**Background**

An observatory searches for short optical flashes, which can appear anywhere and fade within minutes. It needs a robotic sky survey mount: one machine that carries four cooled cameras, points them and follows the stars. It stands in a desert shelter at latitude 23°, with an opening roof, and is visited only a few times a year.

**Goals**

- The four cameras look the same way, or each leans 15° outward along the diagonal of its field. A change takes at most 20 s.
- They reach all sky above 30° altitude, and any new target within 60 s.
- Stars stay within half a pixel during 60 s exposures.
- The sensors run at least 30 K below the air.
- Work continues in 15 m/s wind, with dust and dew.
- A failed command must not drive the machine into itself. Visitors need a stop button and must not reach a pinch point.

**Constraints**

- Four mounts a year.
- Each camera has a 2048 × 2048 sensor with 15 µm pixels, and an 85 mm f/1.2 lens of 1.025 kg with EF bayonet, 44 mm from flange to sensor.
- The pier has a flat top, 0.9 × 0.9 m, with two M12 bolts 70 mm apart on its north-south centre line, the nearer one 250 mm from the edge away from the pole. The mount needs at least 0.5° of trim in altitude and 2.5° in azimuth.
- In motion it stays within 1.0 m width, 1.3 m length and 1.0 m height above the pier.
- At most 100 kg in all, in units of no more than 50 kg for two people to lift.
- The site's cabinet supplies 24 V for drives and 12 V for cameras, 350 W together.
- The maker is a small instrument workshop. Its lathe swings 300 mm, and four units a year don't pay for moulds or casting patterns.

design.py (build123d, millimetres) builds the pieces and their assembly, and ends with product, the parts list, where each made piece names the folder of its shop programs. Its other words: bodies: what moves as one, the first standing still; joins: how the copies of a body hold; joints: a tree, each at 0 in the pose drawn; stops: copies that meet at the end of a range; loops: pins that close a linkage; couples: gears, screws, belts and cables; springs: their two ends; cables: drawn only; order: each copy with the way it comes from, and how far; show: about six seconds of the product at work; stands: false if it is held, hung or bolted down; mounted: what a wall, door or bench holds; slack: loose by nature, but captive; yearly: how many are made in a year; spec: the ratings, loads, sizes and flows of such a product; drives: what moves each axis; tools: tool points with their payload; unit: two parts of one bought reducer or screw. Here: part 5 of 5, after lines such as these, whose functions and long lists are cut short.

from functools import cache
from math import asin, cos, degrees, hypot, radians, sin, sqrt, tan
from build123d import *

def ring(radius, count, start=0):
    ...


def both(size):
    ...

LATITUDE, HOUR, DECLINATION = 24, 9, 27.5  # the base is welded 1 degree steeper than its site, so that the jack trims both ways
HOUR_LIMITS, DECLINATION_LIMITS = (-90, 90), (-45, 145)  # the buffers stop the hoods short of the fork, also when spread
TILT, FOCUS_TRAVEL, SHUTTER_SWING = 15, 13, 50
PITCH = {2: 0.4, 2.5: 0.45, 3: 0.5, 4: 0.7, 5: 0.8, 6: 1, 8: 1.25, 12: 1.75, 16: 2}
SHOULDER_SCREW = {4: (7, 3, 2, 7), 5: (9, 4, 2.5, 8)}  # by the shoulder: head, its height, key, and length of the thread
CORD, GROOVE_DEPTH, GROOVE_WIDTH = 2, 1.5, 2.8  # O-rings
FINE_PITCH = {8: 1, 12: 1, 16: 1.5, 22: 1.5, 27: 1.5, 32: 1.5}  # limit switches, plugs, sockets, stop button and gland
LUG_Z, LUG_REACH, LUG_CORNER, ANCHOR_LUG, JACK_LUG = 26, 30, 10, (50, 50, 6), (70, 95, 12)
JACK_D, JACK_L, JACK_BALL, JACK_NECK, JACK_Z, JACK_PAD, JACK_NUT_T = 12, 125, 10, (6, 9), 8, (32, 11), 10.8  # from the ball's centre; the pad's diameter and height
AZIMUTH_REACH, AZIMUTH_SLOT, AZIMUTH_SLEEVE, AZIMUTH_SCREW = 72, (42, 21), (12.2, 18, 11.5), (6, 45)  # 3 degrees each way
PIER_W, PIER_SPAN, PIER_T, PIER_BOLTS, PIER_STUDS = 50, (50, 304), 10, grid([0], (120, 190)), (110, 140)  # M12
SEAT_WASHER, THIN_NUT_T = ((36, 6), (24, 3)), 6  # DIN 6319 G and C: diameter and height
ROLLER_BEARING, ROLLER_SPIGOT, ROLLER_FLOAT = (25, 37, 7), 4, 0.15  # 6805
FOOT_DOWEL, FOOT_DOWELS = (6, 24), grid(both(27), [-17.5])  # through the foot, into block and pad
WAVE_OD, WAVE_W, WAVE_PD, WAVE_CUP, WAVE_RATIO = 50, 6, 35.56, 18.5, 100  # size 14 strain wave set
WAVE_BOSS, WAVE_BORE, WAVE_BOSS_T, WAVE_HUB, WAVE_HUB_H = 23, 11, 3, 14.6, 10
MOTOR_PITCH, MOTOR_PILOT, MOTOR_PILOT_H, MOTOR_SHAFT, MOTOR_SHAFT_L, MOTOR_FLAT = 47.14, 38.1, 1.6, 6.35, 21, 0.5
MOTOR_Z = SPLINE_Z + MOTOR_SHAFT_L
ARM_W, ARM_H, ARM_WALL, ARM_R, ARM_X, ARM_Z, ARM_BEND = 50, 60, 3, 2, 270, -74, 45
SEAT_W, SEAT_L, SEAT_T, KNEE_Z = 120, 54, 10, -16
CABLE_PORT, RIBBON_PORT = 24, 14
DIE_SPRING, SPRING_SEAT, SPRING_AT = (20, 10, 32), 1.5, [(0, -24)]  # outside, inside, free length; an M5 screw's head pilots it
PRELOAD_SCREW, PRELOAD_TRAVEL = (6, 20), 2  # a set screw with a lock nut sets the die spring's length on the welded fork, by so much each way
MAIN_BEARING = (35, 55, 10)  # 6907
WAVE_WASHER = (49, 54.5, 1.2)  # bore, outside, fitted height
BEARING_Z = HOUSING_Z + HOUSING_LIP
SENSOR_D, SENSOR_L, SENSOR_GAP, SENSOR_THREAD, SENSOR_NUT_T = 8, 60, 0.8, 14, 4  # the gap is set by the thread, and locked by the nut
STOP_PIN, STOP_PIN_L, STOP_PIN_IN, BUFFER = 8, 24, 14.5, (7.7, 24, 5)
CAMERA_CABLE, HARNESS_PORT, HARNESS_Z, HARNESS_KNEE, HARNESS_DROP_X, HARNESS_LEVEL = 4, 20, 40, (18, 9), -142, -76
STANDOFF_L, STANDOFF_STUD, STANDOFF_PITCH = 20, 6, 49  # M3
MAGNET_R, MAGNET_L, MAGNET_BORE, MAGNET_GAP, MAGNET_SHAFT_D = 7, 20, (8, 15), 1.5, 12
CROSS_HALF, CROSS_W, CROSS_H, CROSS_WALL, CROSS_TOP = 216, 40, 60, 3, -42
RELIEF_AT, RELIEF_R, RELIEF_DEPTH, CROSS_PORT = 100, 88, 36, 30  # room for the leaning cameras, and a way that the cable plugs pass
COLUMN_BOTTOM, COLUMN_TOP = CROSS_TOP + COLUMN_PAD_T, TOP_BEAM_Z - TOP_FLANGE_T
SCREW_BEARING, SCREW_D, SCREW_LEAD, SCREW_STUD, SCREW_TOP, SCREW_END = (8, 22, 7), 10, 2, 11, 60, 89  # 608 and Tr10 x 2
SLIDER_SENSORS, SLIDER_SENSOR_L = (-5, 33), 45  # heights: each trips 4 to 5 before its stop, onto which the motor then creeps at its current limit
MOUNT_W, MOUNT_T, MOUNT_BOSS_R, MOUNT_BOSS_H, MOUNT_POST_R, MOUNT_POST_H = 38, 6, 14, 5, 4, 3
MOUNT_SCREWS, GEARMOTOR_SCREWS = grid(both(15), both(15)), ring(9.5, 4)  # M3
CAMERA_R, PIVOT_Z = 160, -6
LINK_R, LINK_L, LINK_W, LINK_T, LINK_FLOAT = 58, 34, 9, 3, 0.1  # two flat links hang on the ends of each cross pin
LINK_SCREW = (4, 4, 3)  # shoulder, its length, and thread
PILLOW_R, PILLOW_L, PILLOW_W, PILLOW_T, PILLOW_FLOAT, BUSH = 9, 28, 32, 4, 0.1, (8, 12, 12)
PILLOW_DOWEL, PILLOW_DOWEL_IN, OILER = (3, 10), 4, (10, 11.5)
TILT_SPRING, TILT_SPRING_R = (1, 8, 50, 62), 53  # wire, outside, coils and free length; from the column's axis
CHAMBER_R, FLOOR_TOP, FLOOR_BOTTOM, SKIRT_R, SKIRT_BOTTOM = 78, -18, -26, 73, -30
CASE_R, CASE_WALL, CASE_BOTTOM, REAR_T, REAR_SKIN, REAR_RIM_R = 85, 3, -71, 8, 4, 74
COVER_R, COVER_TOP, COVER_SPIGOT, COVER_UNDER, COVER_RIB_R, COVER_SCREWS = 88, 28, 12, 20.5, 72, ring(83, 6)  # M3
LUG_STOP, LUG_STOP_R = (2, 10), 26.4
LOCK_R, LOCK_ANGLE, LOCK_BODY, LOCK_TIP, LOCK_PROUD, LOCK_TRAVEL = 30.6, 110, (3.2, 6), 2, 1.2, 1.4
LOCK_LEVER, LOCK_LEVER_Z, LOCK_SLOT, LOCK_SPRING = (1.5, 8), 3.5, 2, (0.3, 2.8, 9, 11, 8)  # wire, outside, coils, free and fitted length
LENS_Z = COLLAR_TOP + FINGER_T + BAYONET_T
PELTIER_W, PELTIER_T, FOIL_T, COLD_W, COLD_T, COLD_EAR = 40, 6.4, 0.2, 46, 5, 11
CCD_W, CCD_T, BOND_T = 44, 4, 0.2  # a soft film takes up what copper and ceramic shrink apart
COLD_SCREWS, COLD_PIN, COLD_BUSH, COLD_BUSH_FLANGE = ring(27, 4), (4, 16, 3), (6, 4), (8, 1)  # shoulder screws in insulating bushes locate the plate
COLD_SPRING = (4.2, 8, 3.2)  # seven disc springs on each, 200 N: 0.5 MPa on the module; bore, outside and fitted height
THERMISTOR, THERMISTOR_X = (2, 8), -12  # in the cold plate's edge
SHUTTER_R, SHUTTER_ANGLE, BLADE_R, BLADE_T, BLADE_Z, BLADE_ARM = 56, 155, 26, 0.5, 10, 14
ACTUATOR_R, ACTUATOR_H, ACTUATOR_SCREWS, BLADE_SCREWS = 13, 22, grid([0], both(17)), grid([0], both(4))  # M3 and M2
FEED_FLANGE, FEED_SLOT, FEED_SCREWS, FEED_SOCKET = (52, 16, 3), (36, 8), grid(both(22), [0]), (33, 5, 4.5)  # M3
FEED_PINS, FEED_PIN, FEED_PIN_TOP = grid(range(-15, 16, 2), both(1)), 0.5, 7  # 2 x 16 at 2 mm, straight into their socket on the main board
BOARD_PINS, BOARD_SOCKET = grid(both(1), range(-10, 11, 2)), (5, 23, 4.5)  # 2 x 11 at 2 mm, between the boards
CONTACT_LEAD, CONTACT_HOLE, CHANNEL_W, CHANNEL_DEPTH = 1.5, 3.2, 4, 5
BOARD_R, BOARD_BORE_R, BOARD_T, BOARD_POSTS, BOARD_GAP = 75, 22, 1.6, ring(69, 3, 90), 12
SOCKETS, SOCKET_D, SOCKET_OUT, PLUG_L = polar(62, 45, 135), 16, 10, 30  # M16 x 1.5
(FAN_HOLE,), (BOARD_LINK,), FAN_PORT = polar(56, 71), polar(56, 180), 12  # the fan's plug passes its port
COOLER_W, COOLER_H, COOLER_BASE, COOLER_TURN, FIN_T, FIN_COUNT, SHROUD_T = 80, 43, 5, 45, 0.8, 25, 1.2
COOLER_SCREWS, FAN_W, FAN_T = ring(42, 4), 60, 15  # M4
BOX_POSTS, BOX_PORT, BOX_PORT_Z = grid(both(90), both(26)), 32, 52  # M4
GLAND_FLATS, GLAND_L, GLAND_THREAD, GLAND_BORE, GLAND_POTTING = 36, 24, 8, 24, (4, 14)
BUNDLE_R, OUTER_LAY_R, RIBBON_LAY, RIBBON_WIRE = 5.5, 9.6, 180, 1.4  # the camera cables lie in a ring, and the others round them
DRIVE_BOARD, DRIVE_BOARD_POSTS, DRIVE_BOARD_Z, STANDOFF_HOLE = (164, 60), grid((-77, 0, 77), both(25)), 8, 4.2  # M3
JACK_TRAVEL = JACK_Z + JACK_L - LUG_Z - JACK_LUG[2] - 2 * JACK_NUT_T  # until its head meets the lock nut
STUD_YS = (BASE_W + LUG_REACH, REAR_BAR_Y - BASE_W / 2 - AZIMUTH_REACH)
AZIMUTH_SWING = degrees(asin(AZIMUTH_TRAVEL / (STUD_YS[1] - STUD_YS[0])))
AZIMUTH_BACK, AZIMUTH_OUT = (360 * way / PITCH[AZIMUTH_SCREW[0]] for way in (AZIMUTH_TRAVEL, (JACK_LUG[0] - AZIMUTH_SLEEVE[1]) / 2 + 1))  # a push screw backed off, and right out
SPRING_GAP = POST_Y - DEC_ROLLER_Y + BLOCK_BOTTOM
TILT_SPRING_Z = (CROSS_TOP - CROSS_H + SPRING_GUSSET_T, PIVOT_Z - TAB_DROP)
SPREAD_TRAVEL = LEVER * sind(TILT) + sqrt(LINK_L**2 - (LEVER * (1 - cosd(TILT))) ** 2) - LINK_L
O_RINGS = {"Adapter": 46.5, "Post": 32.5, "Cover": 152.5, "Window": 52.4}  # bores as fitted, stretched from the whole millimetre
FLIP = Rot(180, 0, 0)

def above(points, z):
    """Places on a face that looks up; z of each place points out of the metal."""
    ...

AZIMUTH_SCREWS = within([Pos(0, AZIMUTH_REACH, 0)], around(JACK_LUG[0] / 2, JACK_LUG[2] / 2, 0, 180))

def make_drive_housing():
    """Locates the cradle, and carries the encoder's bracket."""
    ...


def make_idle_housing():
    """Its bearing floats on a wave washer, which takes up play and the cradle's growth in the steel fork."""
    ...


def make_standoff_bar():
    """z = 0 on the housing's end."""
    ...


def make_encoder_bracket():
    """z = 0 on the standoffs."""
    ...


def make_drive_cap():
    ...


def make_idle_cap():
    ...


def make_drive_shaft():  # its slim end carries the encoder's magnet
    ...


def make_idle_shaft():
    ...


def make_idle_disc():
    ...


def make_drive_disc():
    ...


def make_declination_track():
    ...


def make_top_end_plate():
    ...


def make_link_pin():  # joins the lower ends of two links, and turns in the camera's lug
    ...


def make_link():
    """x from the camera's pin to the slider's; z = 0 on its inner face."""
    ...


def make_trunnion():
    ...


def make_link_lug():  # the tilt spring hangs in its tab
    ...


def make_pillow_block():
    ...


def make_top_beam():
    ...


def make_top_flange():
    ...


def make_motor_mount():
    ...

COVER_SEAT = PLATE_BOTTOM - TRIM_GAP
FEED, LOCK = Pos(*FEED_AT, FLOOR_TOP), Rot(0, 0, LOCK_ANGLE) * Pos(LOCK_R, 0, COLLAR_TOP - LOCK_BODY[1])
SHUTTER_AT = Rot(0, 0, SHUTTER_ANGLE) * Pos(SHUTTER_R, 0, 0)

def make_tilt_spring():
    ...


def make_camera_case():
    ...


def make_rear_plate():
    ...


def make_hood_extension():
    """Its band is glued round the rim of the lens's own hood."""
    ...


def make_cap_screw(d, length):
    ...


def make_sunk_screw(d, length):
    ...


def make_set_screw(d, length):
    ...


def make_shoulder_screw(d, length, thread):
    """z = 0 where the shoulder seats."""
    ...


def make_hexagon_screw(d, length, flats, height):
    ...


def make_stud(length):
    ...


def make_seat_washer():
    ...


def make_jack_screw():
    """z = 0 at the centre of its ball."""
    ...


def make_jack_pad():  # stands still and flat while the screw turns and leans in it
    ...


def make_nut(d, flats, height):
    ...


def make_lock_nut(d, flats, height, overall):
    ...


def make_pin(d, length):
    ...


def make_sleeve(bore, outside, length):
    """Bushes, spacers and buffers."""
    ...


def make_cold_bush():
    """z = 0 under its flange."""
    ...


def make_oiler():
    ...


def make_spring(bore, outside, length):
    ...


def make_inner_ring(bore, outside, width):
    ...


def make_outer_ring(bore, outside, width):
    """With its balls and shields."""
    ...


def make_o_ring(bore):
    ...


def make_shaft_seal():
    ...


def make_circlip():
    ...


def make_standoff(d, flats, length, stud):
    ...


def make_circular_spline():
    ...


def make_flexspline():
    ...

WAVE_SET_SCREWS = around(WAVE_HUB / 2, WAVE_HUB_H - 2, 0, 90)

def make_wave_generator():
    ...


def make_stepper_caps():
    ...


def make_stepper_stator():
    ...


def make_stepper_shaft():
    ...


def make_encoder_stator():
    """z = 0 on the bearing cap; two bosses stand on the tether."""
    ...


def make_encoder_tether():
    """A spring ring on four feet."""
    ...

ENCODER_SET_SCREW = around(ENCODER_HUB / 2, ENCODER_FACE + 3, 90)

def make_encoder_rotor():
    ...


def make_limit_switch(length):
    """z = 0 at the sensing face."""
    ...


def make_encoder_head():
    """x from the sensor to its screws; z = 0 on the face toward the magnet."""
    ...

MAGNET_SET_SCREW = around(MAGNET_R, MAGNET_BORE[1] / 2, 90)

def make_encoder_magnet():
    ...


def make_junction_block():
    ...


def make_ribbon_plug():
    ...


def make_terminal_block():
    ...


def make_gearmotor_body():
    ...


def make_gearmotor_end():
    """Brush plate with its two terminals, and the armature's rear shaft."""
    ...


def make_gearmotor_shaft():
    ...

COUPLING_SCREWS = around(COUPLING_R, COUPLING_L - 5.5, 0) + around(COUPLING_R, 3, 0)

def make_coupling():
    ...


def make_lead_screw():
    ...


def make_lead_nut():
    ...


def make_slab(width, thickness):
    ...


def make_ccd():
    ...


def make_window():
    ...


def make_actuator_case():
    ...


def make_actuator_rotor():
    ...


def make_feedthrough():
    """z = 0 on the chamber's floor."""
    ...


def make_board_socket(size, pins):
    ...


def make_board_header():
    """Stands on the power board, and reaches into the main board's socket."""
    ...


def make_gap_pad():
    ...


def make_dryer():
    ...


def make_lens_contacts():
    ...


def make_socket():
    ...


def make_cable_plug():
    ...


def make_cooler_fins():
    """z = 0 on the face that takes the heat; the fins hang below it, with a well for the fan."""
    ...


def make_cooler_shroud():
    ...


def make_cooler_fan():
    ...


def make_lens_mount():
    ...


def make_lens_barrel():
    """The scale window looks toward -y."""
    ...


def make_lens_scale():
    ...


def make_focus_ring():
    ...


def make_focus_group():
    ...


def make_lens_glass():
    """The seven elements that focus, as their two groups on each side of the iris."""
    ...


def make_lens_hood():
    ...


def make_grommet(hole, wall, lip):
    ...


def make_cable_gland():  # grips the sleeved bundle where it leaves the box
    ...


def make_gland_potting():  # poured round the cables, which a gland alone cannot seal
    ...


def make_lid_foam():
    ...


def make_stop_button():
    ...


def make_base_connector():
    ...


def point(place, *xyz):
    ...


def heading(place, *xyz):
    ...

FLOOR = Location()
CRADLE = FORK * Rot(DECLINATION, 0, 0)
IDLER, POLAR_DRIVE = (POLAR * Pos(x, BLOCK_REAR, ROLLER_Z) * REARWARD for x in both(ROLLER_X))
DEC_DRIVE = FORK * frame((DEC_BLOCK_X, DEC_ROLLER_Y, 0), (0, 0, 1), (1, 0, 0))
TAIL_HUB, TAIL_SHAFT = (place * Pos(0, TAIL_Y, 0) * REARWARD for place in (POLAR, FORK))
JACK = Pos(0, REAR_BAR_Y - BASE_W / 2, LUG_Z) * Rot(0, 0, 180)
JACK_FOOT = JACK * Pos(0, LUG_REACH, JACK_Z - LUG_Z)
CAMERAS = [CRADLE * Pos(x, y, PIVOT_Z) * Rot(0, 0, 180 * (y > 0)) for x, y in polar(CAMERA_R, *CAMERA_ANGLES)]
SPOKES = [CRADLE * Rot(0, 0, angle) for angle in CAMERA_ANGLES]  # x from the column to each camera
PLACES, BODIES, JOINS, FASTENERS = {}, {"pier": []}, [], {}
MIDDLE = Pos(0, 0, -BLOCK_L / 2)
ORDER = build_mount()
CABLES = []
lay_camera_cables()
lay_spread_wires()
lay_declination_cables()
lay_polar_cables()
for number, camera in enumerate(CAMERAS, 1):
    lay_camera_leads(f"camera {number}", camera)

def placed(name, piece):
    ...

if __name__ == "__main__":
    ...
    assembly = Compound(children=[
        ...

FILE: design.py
        *placed("Camera case", make_camera_case()),  # Camera case
        *placed("Rear plate", make_rear_plate()),  # Rear plate
        *placed("Trunnion", make_trunnion()),  # Trunnion
        *placed("Link lug", make_link_lug()),  # Link lug
        *placed("Pillow block", make_pillow_block()),  # Pillow block
        *placed("Link", make_link()),  # Link
        *placed("Link pin", make_link_pin()),  # Link pin
        *placed("Tilt spring", make_tilt_spring()),  # Tilt spring
        *placed("Top beam", make_top_beam()),  # Top beam
        *placed("Top flange", make_top_flange()),  # Top flange
        *placed("Top end plate", make_top_end_plate()),  # Top end plate
        *placed("Motor mount", make_motor_mount()),  # Motor mount
        *placed("Idle disc", make_idle_disc()),  # Idle disc
        *placed("Idle shaft", make_idle_shaft()),  # Idle shaft
        *placed("Idle housing", make_idle_housing()),  # Idle housing
        *placed("Idle cap", make_idle_cap()),  # Idle cap
        *placed("Drive disc", make_drive_disc()),  # Drive disc
        *placed("Declination track", make_declination_track()),  # Declination track
        *placed("Drive shaft", make_drive_shaft()),  # Drive shaft
        *placed("Drive housing", make_drive_housing()),  # Drive housing
        *placed("Drive cap", make_drive_cap()),  # Drive cap
        *placed("Standoff bar", make_standoff_bar()),  # Standoff bar
        *placed("Encoder bracket", make_encoder_bracket()),  # Encoder bracket
        *placed("Hood extension", make_hood_extension()),  # Hood extension
        *placed("Jack nut", make_nut(JACK_D, 18, JACK_NUT_T)),  # Jack nut
        *placed("Jack head", make_nut(JACK_D, 18, JACK_NUT_T)),  # Jack head
        *placed("Jack screw", make_jack_screw()),  # Jack screw
        *placed("Jack pad", make_jack_pad()),  # Jack pad
        *placed("Front stud", make_stud(PIER_STUDS[0])),  # Front stud
        *placed("Tail stud", make_stud(PIER_STUDS[1])),  # Tail stud
        *placed("Thin nut M12", make_nut(JACK_D, 18, THIN_NUT_T)),  # Thin nut M12
        *placed("Seat washer", make_seat_washer()),  # Seat washer
        *placed("Stud nut", make_nut(JACK_D, 18, JACK_NUT_T)),  # Stud nut
        *placed("Azimuth sleeve", make_sleeve(*AZIMUTH_SLEEVE)),  # Azimuth sleeve
        *placed("Azimuth screw", make_hexagon_screw(*AZIMUTH_SCREW, 10, 4)),  # Azimuth screw
        *placed("Azimuth nut", make_nut(6, 10, 5.2)),  # Azimuth nut
        *placed("Board standoff", make_sleeve(3, 4.2, DRIVE_BOARD_Z)),  # Board standoff
        *placed("Cable gland", make_cable_gland()),  # Cable gland
        *placed("Gland nut", make_nut(BOX_PORT, GLAND_FLATS, 5)),  # Gland nut
        *placed("Gland potting", make_gland_potting()),  # Gland potting
        *placed("Lid foam", make_lid_foam()),  # Lid foam
        *placed("Standoff M4x70", make_standoff(4, 7, 70, 8)),  # Standoff M4x70
        *placed("Stop button", make_stop_button()),  # Stop button
        *placed("Stop button nut", make_nut(22, 27, 6)),  # Stop button nut
        *placed("Base connector", make_base_connector()),  # Base connector
        *placed("Nut M4", make_nut(4, 7, 3.2)),  # Nut M4
        *placed("Bearing 6805 inner", make_inner_ring(*ROLLER_BEARING)),  # Bearing 6805 inner
        *placed("Bearing 6805 outer", make_outer_ring(*ROLLER_BEARING)),  # Bearing 6805 outer
        *placed("Shaft seal", make_shaft_seal()),  # Shaft seal
        *placed("Flexspline", make_flexspline()),  # Flexspline
        *placed("Circular spline", make_circular_spline()),  # Circular spline
        *placed("Stepper caps", make_stepper_caps()),  # Stepper caps
        *placed("Stepper stator", make_stepper_stator()),  # Stepper stator
        *placed("Stepper shaft", make_stepper_shaft()),  # Stepper shaft
        *placed("Wave generator", make_wave_generator()),  # Wave generator
        *placed("Adapter O ring", make_o_ring(O_RINGS["Adapter"])),  # Adapter O ring
        *placed("Dowel 6x16", make_pin(6, 16)),  # Dowel 6x16
        *placed("Dowel 6x24", make_pin(*FOOT_DOWEL)),  # Dowel 6x24
        *placed("Stop pin", make_pin(STOP_PIN, STOP_PIN_L)),  # Stop pin
        *placed("Buffer", make_sleeve(*BUFFER)),  # Buffer
        *placed("Limit switch", make_limit_switch(SENSOR_L)),  # Limit switch
        *placed("Slider switch", make_limit_switch(SLIDER_SENSOR_L)),  # Slider switch
        *placed("Switch nut", make_nut(SENSOR_D, 13, SENSOR_NUT_T)),  # Switch nut
        *placed("Bearing 6907 inner", make_inner_ring(*MAIN_BEARING)),  # Bearing 6907 inner
        *placed("Bearing 6907 outer", make_outer_ring(*MAIN_BEARING)),  # Bearing 6907 outer
        *placed("Circlip", make_circlip()),  # Circlip
        *placed("Encoder stator", make_encoder_stator()),  # Encoder stator
        *placed("Encoder tether", make_encoder_tether()),  # Encoder tether
        *placed("Encoder rotor", make_encoder_rotor()),  # Encoder rotor
        *placed("Encoder head", make_encoder_head()),  # Encoder head
        *placed("Encoder magnet", make_encoder_magnet()),  # Encoder magnet
        *placed("Standoff M3x20", make_standoff(3, 5, STANDOFF_L, STANDOFF_STUD)),  # Standoff M3x20
        *placed("Roller spring", make_spring(DIE_SPRING[1], DIE_SPRING[0], SPRING_GAP + SPRING_SEAT)),  # Roller spring
        *placed("Preload nut", make_nut(PRELOAD_SCREW[0], 10, 5.2)),  # Preload nut
        *placed("Ribbon plug", make_ribbon_plug()),  # Ribbon plug
        *placed("Knee grommet", make_grommet(RIBBON_PORT, ARM_WALL, 1.2)),  # Knee grommet
        *placed("Junction block", make_junction_block()),  # Junction block
        *placed("Cross grommet", make_grommet(CROSS_PORT, CROSS_WALL, 1.5)),  # Cross grommet
        *placed("Harness grommet", make_grommet(CABLE_PORT, CROSS_WALL, 1.5)),  # Harness grommet
        *placed("Harness bush", make_sleeve(2 * BUNDLE_R + CAMERA_CABLE, HARNESS_PORT + 0.4, SEAT_T)),  # Harness bush
        *placed("Bearing 608 inner", make_inner_ring(*SCREW_BEARING)),  # Bearing 608 inner
        *placed("Bearing 608 outer", make_outer_ring(*SCREW_BEARING)),  # Bearing 608 outer
        *placed("Lead nut", make_lead_nut()),  # Lead nut
        *placed("Lead screw", make_lead_screw()),  # Lead screw
        *placed("Screw nut", make_lock_nut(8, 13, 6.8, 9.2)),  # Screw nut
        *placed("Coupling", make_coupling()),  # Coupling
        *placed("Post O ring", make_o_ring(O_RINGS["Post"])),  # Post O ring
        *placed("Thermoelectric module", make_slab(PELTIER_W, PELTIER_T)),  # Thermoelectric module
        *placed("Graphite foil", make_slab(PELTIER_W, FOIL_T)),  # Graphite foil
        *placed("Bonding film", make_slab(CCD_W, BOND_T)),  # Bonding film
        *placed("Thermistor", make_pin(*THERMISTOR)),  # Thermistor
        *placed("CCD", make_ccd()),  # CCD
        *placed("Cold plate spring", make_spring(*COLD_SPRING)),  # Cold plate spring
        *placed("Cold plate bush", make_cold_bush()),  # Cold plate bush
        *placed("Cold plate screw", make_shoulder_screw(*COLD_PIN)),  # Cold plate screw
        *placed("Feedthrough", make_feedthrough()),  # Feedthrough
        *placed("Feedthrough socket", make_board_socket(FEED_SOCKET, FEED_PINS)),  # Feedthrough socket
        *placed("Board socket", make_board_socket(BOARD_SOCKET, BOARD_PINS)),  # Board socket
        *placed("Board header", make_board_header()),  # Board header
        *placed("Desiccant", make_dryer()),  # Desiccant
        *placed("Shutter actuator", make_actuator_case()),  # Shutter actuator
        *placed("Shutter rotor", make_actuator_rotor()),  # Shutter rotor
        *placed("Lead potting", make_sleeve(CONTACT_LEAD, CONTACT_HOLE - 0.05, COVER_SEAT - COVER_UNDER)),  # Lead potting
        *placed("Cover O ring", make_o_ring(O_RINGS["Cover"])),  # Cover O ring
        *placed("Window O ring", make_o_ring(O_RINGS["Window"])),  # Window O ring
        *placed("Window", make_window()),  # Window
        *placed("Lens contacts", make_lens_contacts()),  # Lens contacts
        *placed("Lug stop", make_pin(*LUG_STOP)),  # Lug stop
        *placed("Release lever", make_pin(*LOCK_LEVER)),  # Release lever
        *placed("Standoff M3x12", make_standoff(3, 5.5, BOARD_GAP, 5)),  # Standoff M3x12
        *placed("Gap pad", make_gap_pad()),  # Gap pad
        *placed("Fan grommet", make_grommet(FAN_PORT, REAR_SKIN, 1.2)),  # Fan grommet
        *placed("Cooler fins", make_cooler_fins()),  # Cooler fins
        *placed("Cooler shroud", make_cooler_shroud()),  # Cooler shroud
        *placed("Cooler fan", make_cooler_fan()),  # Cooler fan
        *placed("Power socket", make_socket()),  # Power socket
        *placed("Power plug", make_cable_plug()),  # Power plug
        *placed("Network socket", make_socket()),  # Network socket
        *placed("Network plug", make_cable_plug()),  # Network plug
        *placed("Pivot bush", make_sleeve(*BUSH)),  # Pivot bush
        *placed("Oiler", make_oiler()),  # Oiler
        *placed("Dowel 3x10", make_pin(*PILLOW_DOWEL)),  # Dowel 3x10
        *placed("Link screw", make_shoulder_screw(*LINK_SCREW)),  # Link screw
        *placed("Gear motor", make_gearmotor_body()),  # Gear motor
        *placed("Gear motor end", make_gearmotor_end()),  # Gear motor end
        *placed("Gear motor shaft", make_gearmotor_shaft()),  # Gear motor shaft
        *placed("Mount spacer", make_sleeve(3.2, 6, MOUNT_BOSS_H)),  # Mount spacer
        *placed("Terminal block", make_terminal_block()),  # Terminal block
        *placed("Dowel 4x14", make_pin(4, 14)),  # Dowel 4x14
        *placed("Wave washer", make_spring(*WAVE_WASHER)),  # Wave washer
        *placed("Lens barrel", make_lens_barrel()),  # Lens barrel
        *placed("Lens mount", make_lens_mount()),  # Lens mount
        *placed("Lens scale", make_lens_scale()),  # Lens scale
        *placed("Focus ring", make_focus_ring()),  # Focus ring
        *placed("Focus group", make_focus_group()),  # Focus group
        *placed("Lens glass", make_lens_glass()),  # Lens glass
        *placed("Lens hood", make_lens_hood()),  # Lens hood
        *placed("Cap screw M2x4", make_cap_screw(2, 4)),  # Cap screw M2x4
        *placed("Cap screw M3x10", make_cap_screw(3, 10)),  # Cap screw M3x10
        *placed("Cap screw M3x12", make_cap_screw(3, 12)),  # Cap screw M3x12
        *placed("Cap screw M3x20", make_cap_screw(3, 20)),  # Cap screw M3x20
        *placed("Cap screw M3x6", make_cap_screw(3, 6)),  # Cap screw M3x6
        *placed("Cap screw M3x60", make_cap_screw(3, 60)),  # Cap screw M3x60
        *placed("Cap screw M3x8", make_cap_screw(3, 8)),  # Cap screw M3x8
        *placed("Cap screw M4x12", make_cap_screw(4, 12)),  # Cap screw M4x12
        *placed("Cap screw M4x14", make_cap_screw(4, 14)),  # Cap screw M4x14
        *placed("Cap screw M4x20", make_cap_screw(4, 20)),  # Cap screw M4x20
        *placed("Cap screw M4x8", make_cap_screw(4, 8)),  # Cap screw M4x8
        *placed("Cap screw M5x10", make_cap_screw(5, 10)),  # Cap screw M5x10
        *placed("Cap screw M5x18", make_cap_screw(5, 18)),  # Cap screw M5x18
        *placed("Cap screw M5x20", make_cap_screw(5, 20)),  # Cap screw M5x20
        *placed("Cap screw M5x4", make_cap_screw(5, 4)),  # Cap screw M5x4
        *placed("Cap screw M5x8", make_cap_screw(5, 8)),  # Cap screw M5x8
        *placed("Cap screw M6x8", make_cap_screw(6, 8)),  # Cap screw M6x8
        *placed("Cap screw M8x14", make_cap_screw(8, 14)),  # Cap screw M8x14
        *placed("Cap screw M8x16", make_cap_screw(8, 16)),  # Cap screw M8x16
        *placed("Cap screw M8x18", make_cap_screw(8, 18)),  # Cap screw M8x18
        *placed("Cap screw M8x25", make_cap_screw(8, 25)),  # Cap screw M8x25
        *placed("Set screw M3x4", make_set_screw(3, 4)),  # Set screw M3x4
        *placed("Set screw M3x5", make_set_screw(3, 5)),  # Set screw M3x5
        *placed("Set screw M3x8", make_set_screw(3, 8)),  # Set screw M3x8
        *placed("Set screw M4x16", make_set_screw(4, 16)),  # Set screw M4x16
        *placed("Set screw M4x6", make_set_screw(4, 6)),  # Set screw M4x6
        *placed("Set screw M6x20", make_set_screw(*PRELOAD_SCREW)),  # Set screw M6x20
        *placed("Sunk screw M2x6", make_sunk_screw(2, 6)),  # Sunk screw M2x6
        *placed("Sunk screw M2x8", make_sunk_screw(2, 8)),  # Sunk screw M2x8
        *placed("Sunk screw M3x10", make_sunk_screw(3, 10)),  # Sunk screw M3x10
        *placed("Sunk screw M3x12", make_sunk_screw(3, 12)),  # Sunk screw M3x12
        *placed("Sunk screw M3x16", make_sunk_screw(3, 16)),  # Sunk screw M3x16
        *placed("Sunk screw M3x20", make_sunk_screw(3, 20)),  # Sunk screw M3x20
        *placed("Sunk screw M3x8", make_sunk_screw(3, 8)),  # Sunk screw M3x8
        *placed("Sunk screw M4x16", make_sunk_screw(4, 16)),  # Sunk screw M4x16
        *placed("Sunk screw M5x12", make_sunk_screw(5, 12)),  # Sunk screw M5x12
        *placed("Sunk screw M5x18", make_sunk_screw(5, 18)),  # Sunk screw M5x18
    ])


# ================================================================ The product
STEEL, ALUMINIUM, STAINLESS, TRACK_STEEL = "mild steel S235", "aluminium 6061-T6", "stainless steel 303", "stainless steel 420"
PAINT, BLACK, BRIGHT = "#1c1d1f paint", "#1e2122 anodised aluminium", "aluminium"
MADE = {  # (material, finish): pieces
    (STEEL, PAINT): ["Base leg", "Leg cap", "Cross bar", "Brace", "Rear bar", "Tail bar", "Tail post", "Pad wedge", "Pad", "Anchor lug", "Jack lug", "Pier plate", "Bearing seat", "Hub plate", "Polar tube", "Gusset", "Tail flange",
                     "Fork root", "Fork beam", "Fork diagonal", "Left arm", "Right arm", "Left knee", "Right knee", "Idle seat", "Drive seat", "Drive post", "Drive tie", "Leaf bracket", "Balance weight"],
    (ALUMINIUM, "#2c2d30 paint"): ["Cross tube", "Cross arm", "Arm plug", "Low end plate", "Top end plate", "Pivot head", "Column pad", "Spring gusset", "Top beam", "Top flange"],
    (ALUMINIUM, BLACK): ["Roller foot", "Idler block", "Idler cheek", "Gear housing", "Motor adapter", "Bearing housing", "Idle housing", "Drive housing", "Idle cap", "Idle disc", "Drive disc",
                         "Declination block", "Column", "Link", "Link lug", "Rear plate"],
    (ALUMINIUM, BRIGHT): ["Polar block", "Roller cap", "Nose cap", "Plug bracket", "Bearing cap", "Drive cap", "Standoff bar", "Encoder bracket", "Motor mount", "Pillow block"],
    (ALUMINIUM, "#3d3743 anodised aluminium"): ["Sensor chamber", "Chamber cover", "Lens plate"],
    (ALUMINIUM, "#263338 anodised aluminium"): ["Camera case"],
    ("aluminium 5052-H32", BLACK): ["Shutter blade", "Box tray", "Box end", "Box lid"],
    (TRACK_STEEL, "ground stainless steel"): ["Polar ring", "Declination track", "Idler roller", "Drive roller"],
    (STAINLESS, "stainless steel"): ["Stub shaft", "Idle shaft", "Drive shaft", "Trunnion", "Cross pin", "Link pin", "Lock pin", "Spring cup"],
    ("stainless steel 304", "stainless steel"): ["Bayonet ring", "Lock spring", "Tilt spring"],
    ("stainless spring steel 301", "stainless steel"): ["Bayonet spring"],
    ("stainless spring steel 301", "blackened steel"): ["Drive leaf"],
    ("brass C360", "#26282a blackened brass"): ["Slider"],
    ("copper", "copper"): ["Heat post", "Cold plate"],
    ("PA12", "#303030 plastic"): ["Hood extension", "Polar guard", "Declination guard"],
    ("FR4", "green plastic"): ["Main board", "Power board", "Drive board"],
}


def bought(name, material, finish, grams, *threads, **words):
    return {"bought": name, "material": material, "finish": finish, "grams": grams, **({"threads": [t for row in threads for t in row]} if threads else {}), **words}


def threads(places, d, depth, male=False, fine=False):
    return [{"male": male, "d": d, "pitch": (FINE_PITCH if fine else PITCH)[d], "from": point(place, 0, 0, 0), "to": point(place, 0, 0, -depth)} for place in places]


def shoulder_screw(d, length, thread, material, grams):
    return bought(f"{material} shoulder screw {d} x {length}, M{thread}", material, "stainless steel", grams, threads([FLOOR], thread, SHOULDER_SCREW[d][3], True))


def limit_switch(length, grams):
    return bought(f"inductive limit switch M8 x {length}, fine thread, 2 mm on any metal, 24 V, NPN, normally closed, with three-core cable", "stainless steel", "stainless steel", grams,
                  threads([Pos(0, 0, length)], SENSOR_D, length, True, fine=True))


def standoff(d, length, stud, finish="brass"):
    return bought(f"male-female hexagon standoff M{d} x {length} + {stud}", "brass", finish, round(0.022 * d * d * length, 1), threads([FLOOR], d, stud, True), threads([Pos(0, 0, length)], d, 2 * d + 0.5))


WAVE = "strain wave reducer, cup component set 14, 100 to 1, 7.8 N m, wave generator with Oldham hub, bored 6.35"
STEPPER = "NEMA stepper motor 23, 56 x 45, D shaft 6.35, 0.8 N m, 1.4 A"
ENCODER = "hollow shaft absolute encoder 58, bore 28, with its own bearings and spring tether, 21 bit, 5 V"
JACK_UNIT = "swivel levelling foot M12 x 125, stainless, ball 10, pad 32"
GEARMOTOR = "planetary gear motor 26 mm, 24 V, 60 rpm, 0.6 N m, 0.35 A"
LEAD_SCREW = "lead screw set Tr10 x 2 with flanged bronze nut"
ACTUATOR = "rotary voice coil actuator 26 mm, 12 V 3 W, 50 degrees, with return spring, stops and ratiometric position sensor for 3.3 V"
COOLER = "copper processor cooler 80 x 80 x 45 with shroud and fan 12 V 2 W"
LENS = "lens 85 mm f/1.2, EF bayonet, 91.5 x 84, with ring ultrasonic focus motor"
CODINGS = {"Power": "A", "Network": "D"}
BOUGHT = {
    **{f"Bearing {size} {part}": {"bought": f"BEARING {size}"} for size in ("608", "6805") for part in ("inner", "outer")},
    "Bearing 6907 inner": bought("sealed ball bearing 6907-2RS, 35 x 55 x 10", "bearing steel", "steel", 28),
    "Bearing 6907 outer": bought("sealed ball bearing 6907-2RS, 35 x 55 x 10", "bearing steel", "steel", 47),
    "Circlip": bought("shaft circlip DIN 471 35 x 1.5, groove 33 x 1.6", "spring steel", "blackened steel", 4, flexible=True),
    "Circular spline": bought(WAVE, "cast iron", "grey steel", 45),
    "Flexspline": bought(WAVE, "alloy steel", "steel", 18),
    "Wave generator": bought(WAVE, "bearing steel", "steel", 27, threads(WAVE_SET_SCREWS, 3, (WAVE_HUB - MOTOR_SHAFT) / 2)),
    "Stepper caps": bought(STEPPER, "die-cast aluminium", "black paint", 106),
    "Stepper stator": bought(STEPPER, "laminated steel", "black paint", 430),
    "Stepper shaft": bought(STEPPER, STAINLESS, "steel", 6),
    "Shaft seal": bought("rotary shaft seal 25 x 35 x 6, type A, NBR", "rubber", "black rubber", 5),
    "Encoder stator": bought(ENCODER, "aluminium", "dark grey plastic", 45),
    "Encoder tether": bought(ENCODER, "stainless spring steel", "stainless steel", 3, flexible=True),
    "Encoder rotor": bought(ENCODER, "aluminium", "aluminium", 22, threads(ENCODER_SET_SCREW, 3, 5)),
    "Encoder head": bought("on-axis magnetic absolute encoder head, potted, 21 bit, SSI on RS-422, 5 V, with six-core cable", "aluminium", "aluminium", 5),
    "Encoder magnet": bought("diametric encoder magnet in a holder 14 x 20, bore 8", "aluminium", "black anodised aluminium", 7, threads(MAGNET_SET_SCREW, 3, MAGNET_R - MAGNET_BORE[0] / 2)),
    "Limit switch": limit_switch(SENSOR_L, 18),
    "Slider switch": limit_switch(SLIDER_SENSOR_L, 14),
    "Switch nut": bought("thin nut M8 x 1", "stainless steel", "stainless steel", 3, threads([Pos(0, 0, SENSOR_NUT_T)], SENSOR_D, SENSOR_NUT_T, fine=True)),
    "Stop pin": bought(f"hardened dowel pin ISO 8734 {STOP_PIN} x {STOP_PIN_L}", "hardened steel", "steel", 9),
    "Buffer": bought("polyurethane sleeve 7.7 x 24 x 5, 75 Shore D", "polyurethane rubber", "black rubber", 2),
    "Roller spring": bought("die spring ISO 10243 20 x 10 x 32, 224 N a mm, fitted 27.5 long", "spring steel", "yellow paint", 30),
    "Preload nut": {"bought": "ISO4032 M6", "finish": "stainless steel"},
    "Wave washer": bought("wave spring washer 49 x 54.5 x 0.5, 3.5 high, 120 N when fitted 1.2 high", "spring steel", "blackened steel", 2),
    "Junction block": bought("sealed junction block with three lamps, 16 poles, 3 A", "aluminium", "aluminium", 30),
    "Harness bush": bought("split cable bush for a 20 mm hole, bore 15, 10 long", "rubber", "black rubber", 3),
    "Ribbon plug": bought("IDC ribbon plug and keyed socket, 6 poles", "PBT-GF30", "#5fa8dc plastic", 3),
    "Terminal block": bought("terminal block, 6 poles, 4 mm pitch, 3 A", "PA6", "black plastic", 6),
    "Gear motor": bought(GEARMOTOR, "steel", "black paint", 140, threads(above(GEARMOTOR_SCREWS, 0), 3, 6)),
    "Gear motor end": bought(GEARMOTOR, "steel", "zinc steel", 10),
    "Gear motor shaft": bought(GEARMOTOR, "steel C45", "steel", 5),
    "Coupling": bought("beam coupling 16 x 23, bores 6", "aluminium", "aluminium", 9, threads(COUPLING_SCREWS, 3, 5)),
    "Lead screw": bought(LEAD_SCREW, "stainless steel", "stainless steel", 62, threads([Pos(0, 0, COLUMN_BOTTOM)], 8, SCREW_STUD, True)),
    "Lead nut": bought(LEAD_SCREW, "bronze", "bronze", 24),
    "Screw nut": {"bought": "ISO7040 M8"},
    "Mount spacer": bought(f"aluminium round spacer M3 x {MOUNT_BOSS_H}, plain, outside 6", "aluminium", "aluminium", 0.3),
    "Pivot bush": bought("sintered bronze bush 8 x 12 x 12", "sintered bronze", "bronze", 5),
    "Oiler": bought("press-in ball oiler 10 x 11.5", "brass", "brass", 5),
    "Link screw": shoulder_screw(*LINK_SCREW, "stainless steel", 1.6),
    "Release lever": {"bought": "ISO2338 1.5x8", "finish": "stainless steel"},
    "Lug stop": {"bought": "ISO2338 2x10", "finish": "stainless steel"},
    "Dowel 3x10": {"bought": "ISO2338 3x10", "finish": "stainless steel"},
    "Dowel 4x14": {"bought": "ISO2338 4x14"},
    "Dowel 6x16": {"bought": "ISO2338 6x16"},
    "Dowel 6x24": {"bought": "ISO2338 6x24"},
    "Jack screw": bought(JACK_UNIT, "stainless steel", "stainless steel", 105, threads([Pos(0, 0, JACK_L)], JACK_D, JACK_L - JACK_NECK[1], True)),
    "Jack pad": bought(JACK_UNIT, "stainless steel", "stainless steel", 45),
    **{name: {"bought": "ISO4032 M12", "finish": "stainless steel"} for name in ("Jack nut", "Jack head", "Stud nut")},
    **{f"{name} stud": {"bought": f"ROD M12x{length}", "finish": "stainless steel"} for name, length in zip(("Front", "Tail"), PIER_STUDS)},
    "Thin nut M12": {"bought": "ISO4035 M12", "finish": "stainless steel"},
    "Seat washer": bought("spherical washer with dished seat DIN 6319 C and G, for M12", "stainless steel", "stainless steel", 50),
    "Azimuth sleeve": bought("round spacer 12.2 x 18 x 11.5", "stainless steel", "stainless steel", 12),
    "Azimuth screw": {"bought": "ISO4017 M6x45", "finish": "stainless steel"},
    "Azimuth nut": {"bought": "ISO4032 M6", "finish": "stainless steel"},
    "Nut M4": {"bought": "ISO4032 M4"},
    **{f"{name} O ring": {"bought": f"ORING {int(bore)}x{CORD}"} for name, bore in O_RINGS.items()},
    "Thermoelectric module": bought("two-stage thermoelectric cooler 40 x 40 x 6.4, lapped, 12 V 30 W", "ceramic", "white ceramic", 38),
    "Graphite foil": bought("graphite heat transfer foil 40 x 40 x 0.2, one side adhesive", "graphite", "dark grey plastic", 0.4),
    "Bonding film": bought("soft heat-conducting bonding film 44 x 44 x 0.2, low outgassing", "filled silicone", "grey rubber", 0.8),
    "Thermistor": bought("NTC thermistor probe 2 x 8, 10 kohm", "epoxy resin", "black plastic", 0.1),
    "Cold plate screw": shoulder_screw(*COLD_PIN, "titanium", 1.6),

    "Cold plate bush": bought("flanged insulating bush 4 x 6 x 4, flange 8 x 1", "PEEK", "beige plastic", 0.1),
    "Gap pad": bought("thermal gap pad 35 x 1, 6 W/mK, squeezed to 0.7", "filled silicone", "grey rubber", 3),
    "Lead potting": bought("low-outgassing epoxy potting", "epoxy resin", "black plastic", 0.1),
    "CCD": bought("CCD sensor 2048 x 2048, 15 micron pixels, ceramic package", "ceramic", "#34304a ceramic", 24),
    "Cold plate spring": bought("stack of 7 disc springs DIN 2093 A 8 x 4.2 x 0.4 in series, free 4.2, 200 N when fitted 3.2 high", "stainless spring steel", "stainless steel", 0.8),
    "Window": bought("coated glass window 60 x 3", "glass", "clear", 21),
    "Shutter actuator": bought(ACTUATOR, "steel", "zinc steel", 55),
    "Shutter rotor": bought(ACTUATOR, "aluminium", "aluminium", 4, threads(above(BLADE_SCREWS, BLADE_Z - FLOOR_TOP), 2, 4.5)),
    "Feedthrough": bought("hermetic flanged feedthrough with bonded seal, 2 x 16 pins at 2 mm, 2 A a pin", "stainless steel", "stainless steel", 24),
    "Feedthrough socket": bought("board socket, 2 x 16 poles at 2 mm", "PBT-GF30", "black plastic", 1.2),
    "Board socket": bought("board socket, 2 x 11 poles at 2 mm", "PBT-GF30", "black plastic", 0.8),
    "Board header": bought("board stacking header, 2 x 11 poles at 2 mm, 7 high", "PBT-GF30", "black plastic", 1.3),
    "Desiccant": bought("molecular sieve capsule 16 x 18 with M3 stud", "aluminium", "aluminium", 6, threads([FLOOR], 3, 4, True)),
    "Lens contacts": bought("EF mount contact block, 8 sprung pins", "PBT-GF30", "black plastic", 1),
    "Standoff M3x12": standoff(3, BOARD_GAP, 5),
    "Standoff M3x20": standoff(3, STANDOFF_L, STANDOFF_STUD, "nickel"),
    "Standoff M4x70": standoff(4, 70, 8),
    "Board standoff": {"bought": f"STANDOFF M3x{DRIVE_BOARD_Z}"},
    **{f"{name} socket": bought(f"circular connector M12 {code}, panel socket, 4 A", "brass", "nickel", 20, threads([FLOOR], SOCKET_D, REAR_SKIN + 5, True, fine=True), threads([Pos(0, 0, SOCKET_OUT)], 12, 8, fine=True))
       for name, code in CODINGS.items()},
    **{f"{name} plug": bought(f"keyed cable plug M12 {code}, straight, field-wireable, 4 A", "PA6", "black plastic", 14, threads([FLOOR], 12, 7, True, fine=True)) for name, code in CODINGS.items()},
    "Cooler fins": bought(COOLER, "copper", "copper", 560, threads(above(ring(hypot(*COOLER_SCREWS[0]), 4, -COOLER_TURN), 0), 4, COOLER_BASE - 0.5)),
    "Cooler shroud": bought(COOLER, "steel", "blackened steel", 60),
    "Cooler fan": bought(COOLER, "PBT-GF30", "black plastic", 35),
    "Lens barrel": bought(LENS, "aluminium", "#161616 plastic", 325),
    "Lens mount": bought(LENS, "brass", "chrome", 35),
    "Lens scale": bought(LENS, "acrylic", "#9a9da0 plastic", 1),
    "Focus ring": bought(LENS, "PC", "#3a3a3a plastic", 14),
    "Focus group": bought(LENS, "aluminium", "black plastic", 150),
    "Lens glass": bought(LENS, "glass", "clear", 500),
    "Lens hood": bought("clip-on lens hood 79 mm", "PC", "#101214 plastic", 60),
    **{f"{name} grommet": bought(f"rubber grommet for a {hole} mm hole, {wall} mm panel", "rubber", "black rubber", grams, flexible=True)
       for name, hole, wall, grams in (("Cross", CROSS_PORT, CROSS_WALL, 2), ("Harness", CABLE_PORT, CROSS_WALL, 1.5), ("Knee", RIBBON_PORT, ARM_WALL, 1), ("Fan", FAN_PORT, REAR_SKIN, 0.7))},
    "Cable gland": bought("cable gland M32 x 1.5, for 18 to 25 mm", "PA6", "black plastic", 22, threads([FLOOR], BOX_PORT, GLAND_THREAD, True, fine=True)),
    "Gland nut": bought("gland nut M32 x 1.5", "brass", "nickel", 13, threads([Pos(0, 0, 5)], BOX_PORT, 5, fine=True)),
    "Gland potting": bought("two-part polyurethane cable potting", "polyurethane resin", "black plastic", 3),
    "Lid foam": bought("self-adhesive EPDM foam strip 6 x 3, closed cell", "foam", "black rubber", 2),
    "Stop button": bought("latching mushroom emergency stop switch, one piece, for a 22 mm hole, 2 NC 10 A", "PA6", "red plastic", 56, threads([FLOOR], 22, 13, True, fine=True)),
    "Stop button nut": bought("panel nut M22 x 1.5", "PA6", "grey plastic", 4, threads([Pos(0, 0, 6)], 22, 6, fine=True)),
    "Base connector": bought("modular heavy-duty panel connector 6B: 12 poles of 10 A for power and CAN, 17 for four network links", "aluminium", "grey paint", 160),
}


PIECES = {name: {"folder": name.lower().replace(" ", "_"), "material": material, "finish": finish} for (material, finish), names in MADE.items() for name in names}
PIECES["Bayonet spring"]["flexible"] = True


def hinge(name, on, moves, place, limits=None, axis=(0, 0, 1), **words):
    return {"name": name, "type": "hinge", "on": on, "moves": moves, "at": point(place, 0, 0, 0), "axis": heading(place, *axis), **({"range": limits} if limits else {}), **words}


def slide(name, on, moves, place, travel):
    return {**hinge(name, on, moves, place, [0, travel]), "type": "slide"}


NUMBERS = range(1, 5)
product = {
    "name": "Four-camera robotic sky survey mount",
    "yearly": 4,
    "pieces": {**PIECES, **BOUGHT, **FASTENERS},
    "bodies": BODIES,
    "joins": JOINS,  # set screws, and the screws of the drives, the targets and the shutters, go in with threadlocker
    "stands": False,
    "mounted": ["Pier plate-1"],
    "joints": [
        # With the stud nuts slack, one push screw is backed off, and the other swings the base about the front stud
        hinge("azimuth", "pier", "base", Pos(0, STUD_YS[0], LUG_Z), list(both(AZIMUTH_SWING)), after={f"azimuth screw {n}": AZIMUTH_BACK for n in (1, 2)}, holds_by=["Seat washer-3", "Anchor lug-1"]),
        *[{**hinge(f"azimuth screw {n}", "base", f"azimuth screw {n}", JACK * side, [0, AZIMUTH_OUT], comes_out=True), "type": "screw", "pitch": PITCH[AZIMUTH_SCREW[0]]} for n, side in enumerate(AZIMUTH_SCREWS, 1)],
        {**hinge("latitude", "base", "jack screw", JACK_FOOT, [-360 * JACK_TRAVEL / PITCH[JACK_D], 0]), "type": "screw", "pitch": PITCH[JACK_D]},
        {**hinge("jack pad", "jack screw", "jack pad", JACK_FOOT), "type": "ball", "slack": True},
        hinge("polar", "base", "fork", TAIL_HUB * Pos(0, 0, BEARING_Z), [limit - HOUR for limit in HOUR_LIMITS]),
        hinge("idler roller", "base", "idler roller", IDLER * MIDDLE),
        hinge("polar roller", "base", "polar roller", POLAR_DRIVE * MIDDLE),
        hinge("polar rotor", "base", "polar rotor", POLAR_DRIVE * Pos(0, 0, MOTOR_Z)),
        hinge("declination", "fork", "cradle", CRADLE, [limit - DECLINATION for limit in DECLINATION_LIMITS], (1, 0, 0)),
        hinge("declination roller", "fork", "declination roller", DEC_DRIVE * MIDDLE),
        hinge("declination rotor", "fork", "declination rotor", DEC_DRIVE * Pos(0, 0, MOTOR_Z)),
        slide("spread", "cradle", "slider", CRADLE, SPREAD_TRAVEL),
        hinge("lead screw", "cradle", "lead screw", CRADLE * Pos(0, 0, COLUMN_BOTTOM)),
        *[hinge(f"tilt {n}", "cradle", f"camera {n}", spoke * Pos(CAMERA_R, 0, PIVOT_Z), [0, TILT], (0, 1, 0)) for n, spoke in zip(NUMBERS, SPOKES)],
        *[hinge(f"link {n}", "slider", f"link {n}", spoke * Pos(LINK_R, 0, PIVOT_Z + LINK_L), axis=(0, 1, 0)) for n, spoke in zip(NUMBERS, SPOKES)],
        *[slide(f"focus {n}", f"camera {n}", f"focus {n}", camera * Pos(0, 0, LENS_Z), FOCUS_TRAVEL) for n, camera in zip(NUMBERS, CAMERAS)],
        *[slide(f"lock {n}", f"camera {n}", f"lock {n}", camera * LOCK * FLIP, LOCK_TRAVEL) for n, camera in zip(NUMBERS, CAMERAS)],
        *[hinge(f"shutter {n}", f"camera {n}", f"shutter {n}", camera * SHUTTER_AT, [0, SHUTTER_SWING]) for n, camera in zip(NUMBERS, CAMERAS)],
    ],
    "loops": [{"between": [f"link {n}", f"camera {n}"], "at": point(spoke, LINK_R, 0, PIVOT_Z), "axis": heading(spoke, 0, 1, 0)} for n, spoke in zip(NUMBERS, SPOKES)],
    "couples": [
        {"follows": "idler roller", "drive": "polar", "between": ["Idler roller-1", "Polar ring-1"], "friction": True},
        {"follows": "polar roller", "drive": "polar", "between": ["Drive roller-1", "Polar ring-1"], "friction": True},
        {"follows": "declination roller", "drive": "declination", "between": ["Drive roller-2", "Declination track-1"], "friction": True},
        *[{"follows": f"{axis} rotor", "drive": f"{axis} roller", "ratio": -WAVE_RATIO, "between": [f"Wave generator-{n}", f"Flexspline-{n}"], "unit": True} for n, axis in ((1, "polar"), (2, "declination"))],
        {"follows": "lead screw", "drive": "spread", "ratio": -360 / SCREW_LEAD, "between": ["Lead screw-1", "Lead nut-1"], "unit": True},
    ],
    "stops": [  # those of the sky axes lie beyond their ranges
        *[{"joint": "azimuth", "at": at, "between": ["Jack lug-1", "Azimuth sleeve-1"]} for at in both(AZIMUTH_SWING)],
        {"joint": "spread", "at": 0, "between": ["Slider-1", "Column-1"]},
        {"joint": "spread", "at": SPREAD_TRAVEL, "between": ["Slider-1", "Set screw M4x16-1"]},
        *[{"joint": f"focus {n}", "at": at, "between": [f"Focus group-{n}", f"Lens barrel-{n}"]} for n in NUMBERS for at in (0, FOCUS_TRAVEL)],
        *[{"joint": f"lock {n}", "at": 0, "between": [f"Lock pin-{n}", f"Bayonet spring-{n}"]} for n in NUMBERS],
        *[{"joint": f"lock {n}", "at": LOCK_TRAVEL, "between": [f"Release lever-{n}", f"Lens plate-{n}"]} for n in NUMBERS],
    ],
    "springs": [
        *[{"copy": f"Tilt spring-{n}", "from": ["cradle", point(spoke, TILT_SPRING_R, 0, TILT_SPRING_Z[0])], "to": [f"camera {n}", point(spoke, TILT_SPRING_R, 0, TILT_SPRING_Z[1])]}
          for n, spoke in zip(NUMBERS, SPOKES)],
        *[{"copy": f"Lock spring-{n}", "from": [f"camera {n}", point(camera * LOCK, 0, 0, -LOCK_SPRING[4])], "to": [f"lock {n}", point(camera * LOCK, 0, 0, 0)]} for n, camera in zip(NUMBERS, CAMERAS)],
    ],
    # The sky axes are rated by what their dry rollers grip, with a friction of 0.15 (0.2 at the peak): 1250 N on the polar ring, 1010 N on the declination track.
    # Unbalance takes 7 and 1.4 N m of that. The rollers slip long before the reducers' 112 and 78 N m. Without power the steppers' detent torque holds both axes.
    "drives": [
        {"joint": "polar", "by": ["Stepper stator-1", "Stepper shaft-1"], "rated": 40, "peak": 54, "speed": 4},
        {"joint": "declination", "by": ["Stepper stator-2", "Stepper shaft-2"], "rated": 20, "peak": 30, "speed": 5},
        {"joint": "spread", "by": ["Gear motor-1", "Gear motor shaft-1"], "rated": 300, "peak": 550, "speed": 2},
        *[{"joint": f"focus {n}", "by": [f"Lens barrel-{n}", f"Focus group-{n}"], "rated": 10, "peak": 15, "speed": 11} for n in NUMBERS],
        *[{"joint": f"shutter {n}", "by": [f"Shutter actuator-{n}", f"Shutter rotor-{n}"], "rated": 0.02, "peak": 0.05, "speed": 1250} for n in NUMBERS],
    ],
    "tools": [{"on": f"Bayonet ring-{n}", "at": point(camera, 0, 0, LENS_Z), "payload_kg": 1.025} for n, camera in zip(NUMBERS, CAMERAS)],  # one lens each
    # Rails, from the cabinet through the base connector:
    #   24 V, 6 A: the drive board, which makes 5 V and 3.3 V from it. Its relay K1 feeds all three motor drivers. The stop button lies in series with the
    #     coils of K1, and of K2 and K3, which short the steppers when they drop out.
    #   12 V, 4 A to each camera: the power board, which makes 6 V for the lens's motor and filters 12 V for the main board. That makes 5, 3.3 and 1.8 V, and from
    #     +24, +12 and -12 V the CCD's levels: output drain 20, reset drain 13 and output gate 1 (both set by its DAC), parallel clocks -8/+3, serial -5/+5, reset 0/+8.
    # On the drive board:
    #   polar stepper, 1.4 A: driver A1, J4, four cores of 0.34 mm2 over the rear bar; its encoder J6; its limit switches J8 and J9
    #   declination stepper, 1.4 A: driver A2, J5, through the polar shaft and right arm to the junction block; its encoder J7 and limit switches J10 the same way
    #   spread motor, 0.35 A, and its two limit switches: bridge U5, which limits its current, J11, the ribbon through the left arm and hub to the terminal block
    #   stop button J3; CAN to the cabinet J2
    # In each camera, by its power and network cables through the polar shaft, the left arm and hub, and the cross tube:
    #   thermoelectric module, 2.5 A: switch Q1; shutter: bridge U3; both by the header between the boards and the feedthrough
    #   supply J1, network J4 and fan J3 (switch Q2) plug in under the power board
    #   CCD, cold plate thermistor, shutter position and the lens's logic and focus motor: main board J3 and the feedthrough
    "cables": CABLES,
    "order": ORDER,
    "show": [
        {"move": {"spread": SPREAD_TRAVEL, "polar": -35, "declination": 0, "azimuth": 0}, "seconds": 1.5},
        {"move": {**{f"shutter {n}": SHUTTER_SWING for n in NUMBERS}, "polar": -20}, "seconds": 1, "steady": True},
        {"move": {"polar": 60, "declination": 65, **{f"shutter {n}": 0 for n in NUMBERS}}, "seconds": 2},
        {"move": {"spread": 0, "polar": 60, "declination": 65, "azimuth": 0, **{f"focus {n}": FOCUS_TRAVEL / 2 for n in NUMBERS}}, "seconds": 1},
        {"move": {"polar": 0, "declination": -30, **{f"focus {n}": 0 for n in NUMBERS}}, "seconds": 1.5},
    ],
    "spec": {"grams": 80000, "volts": 24, "watts": 350},
}
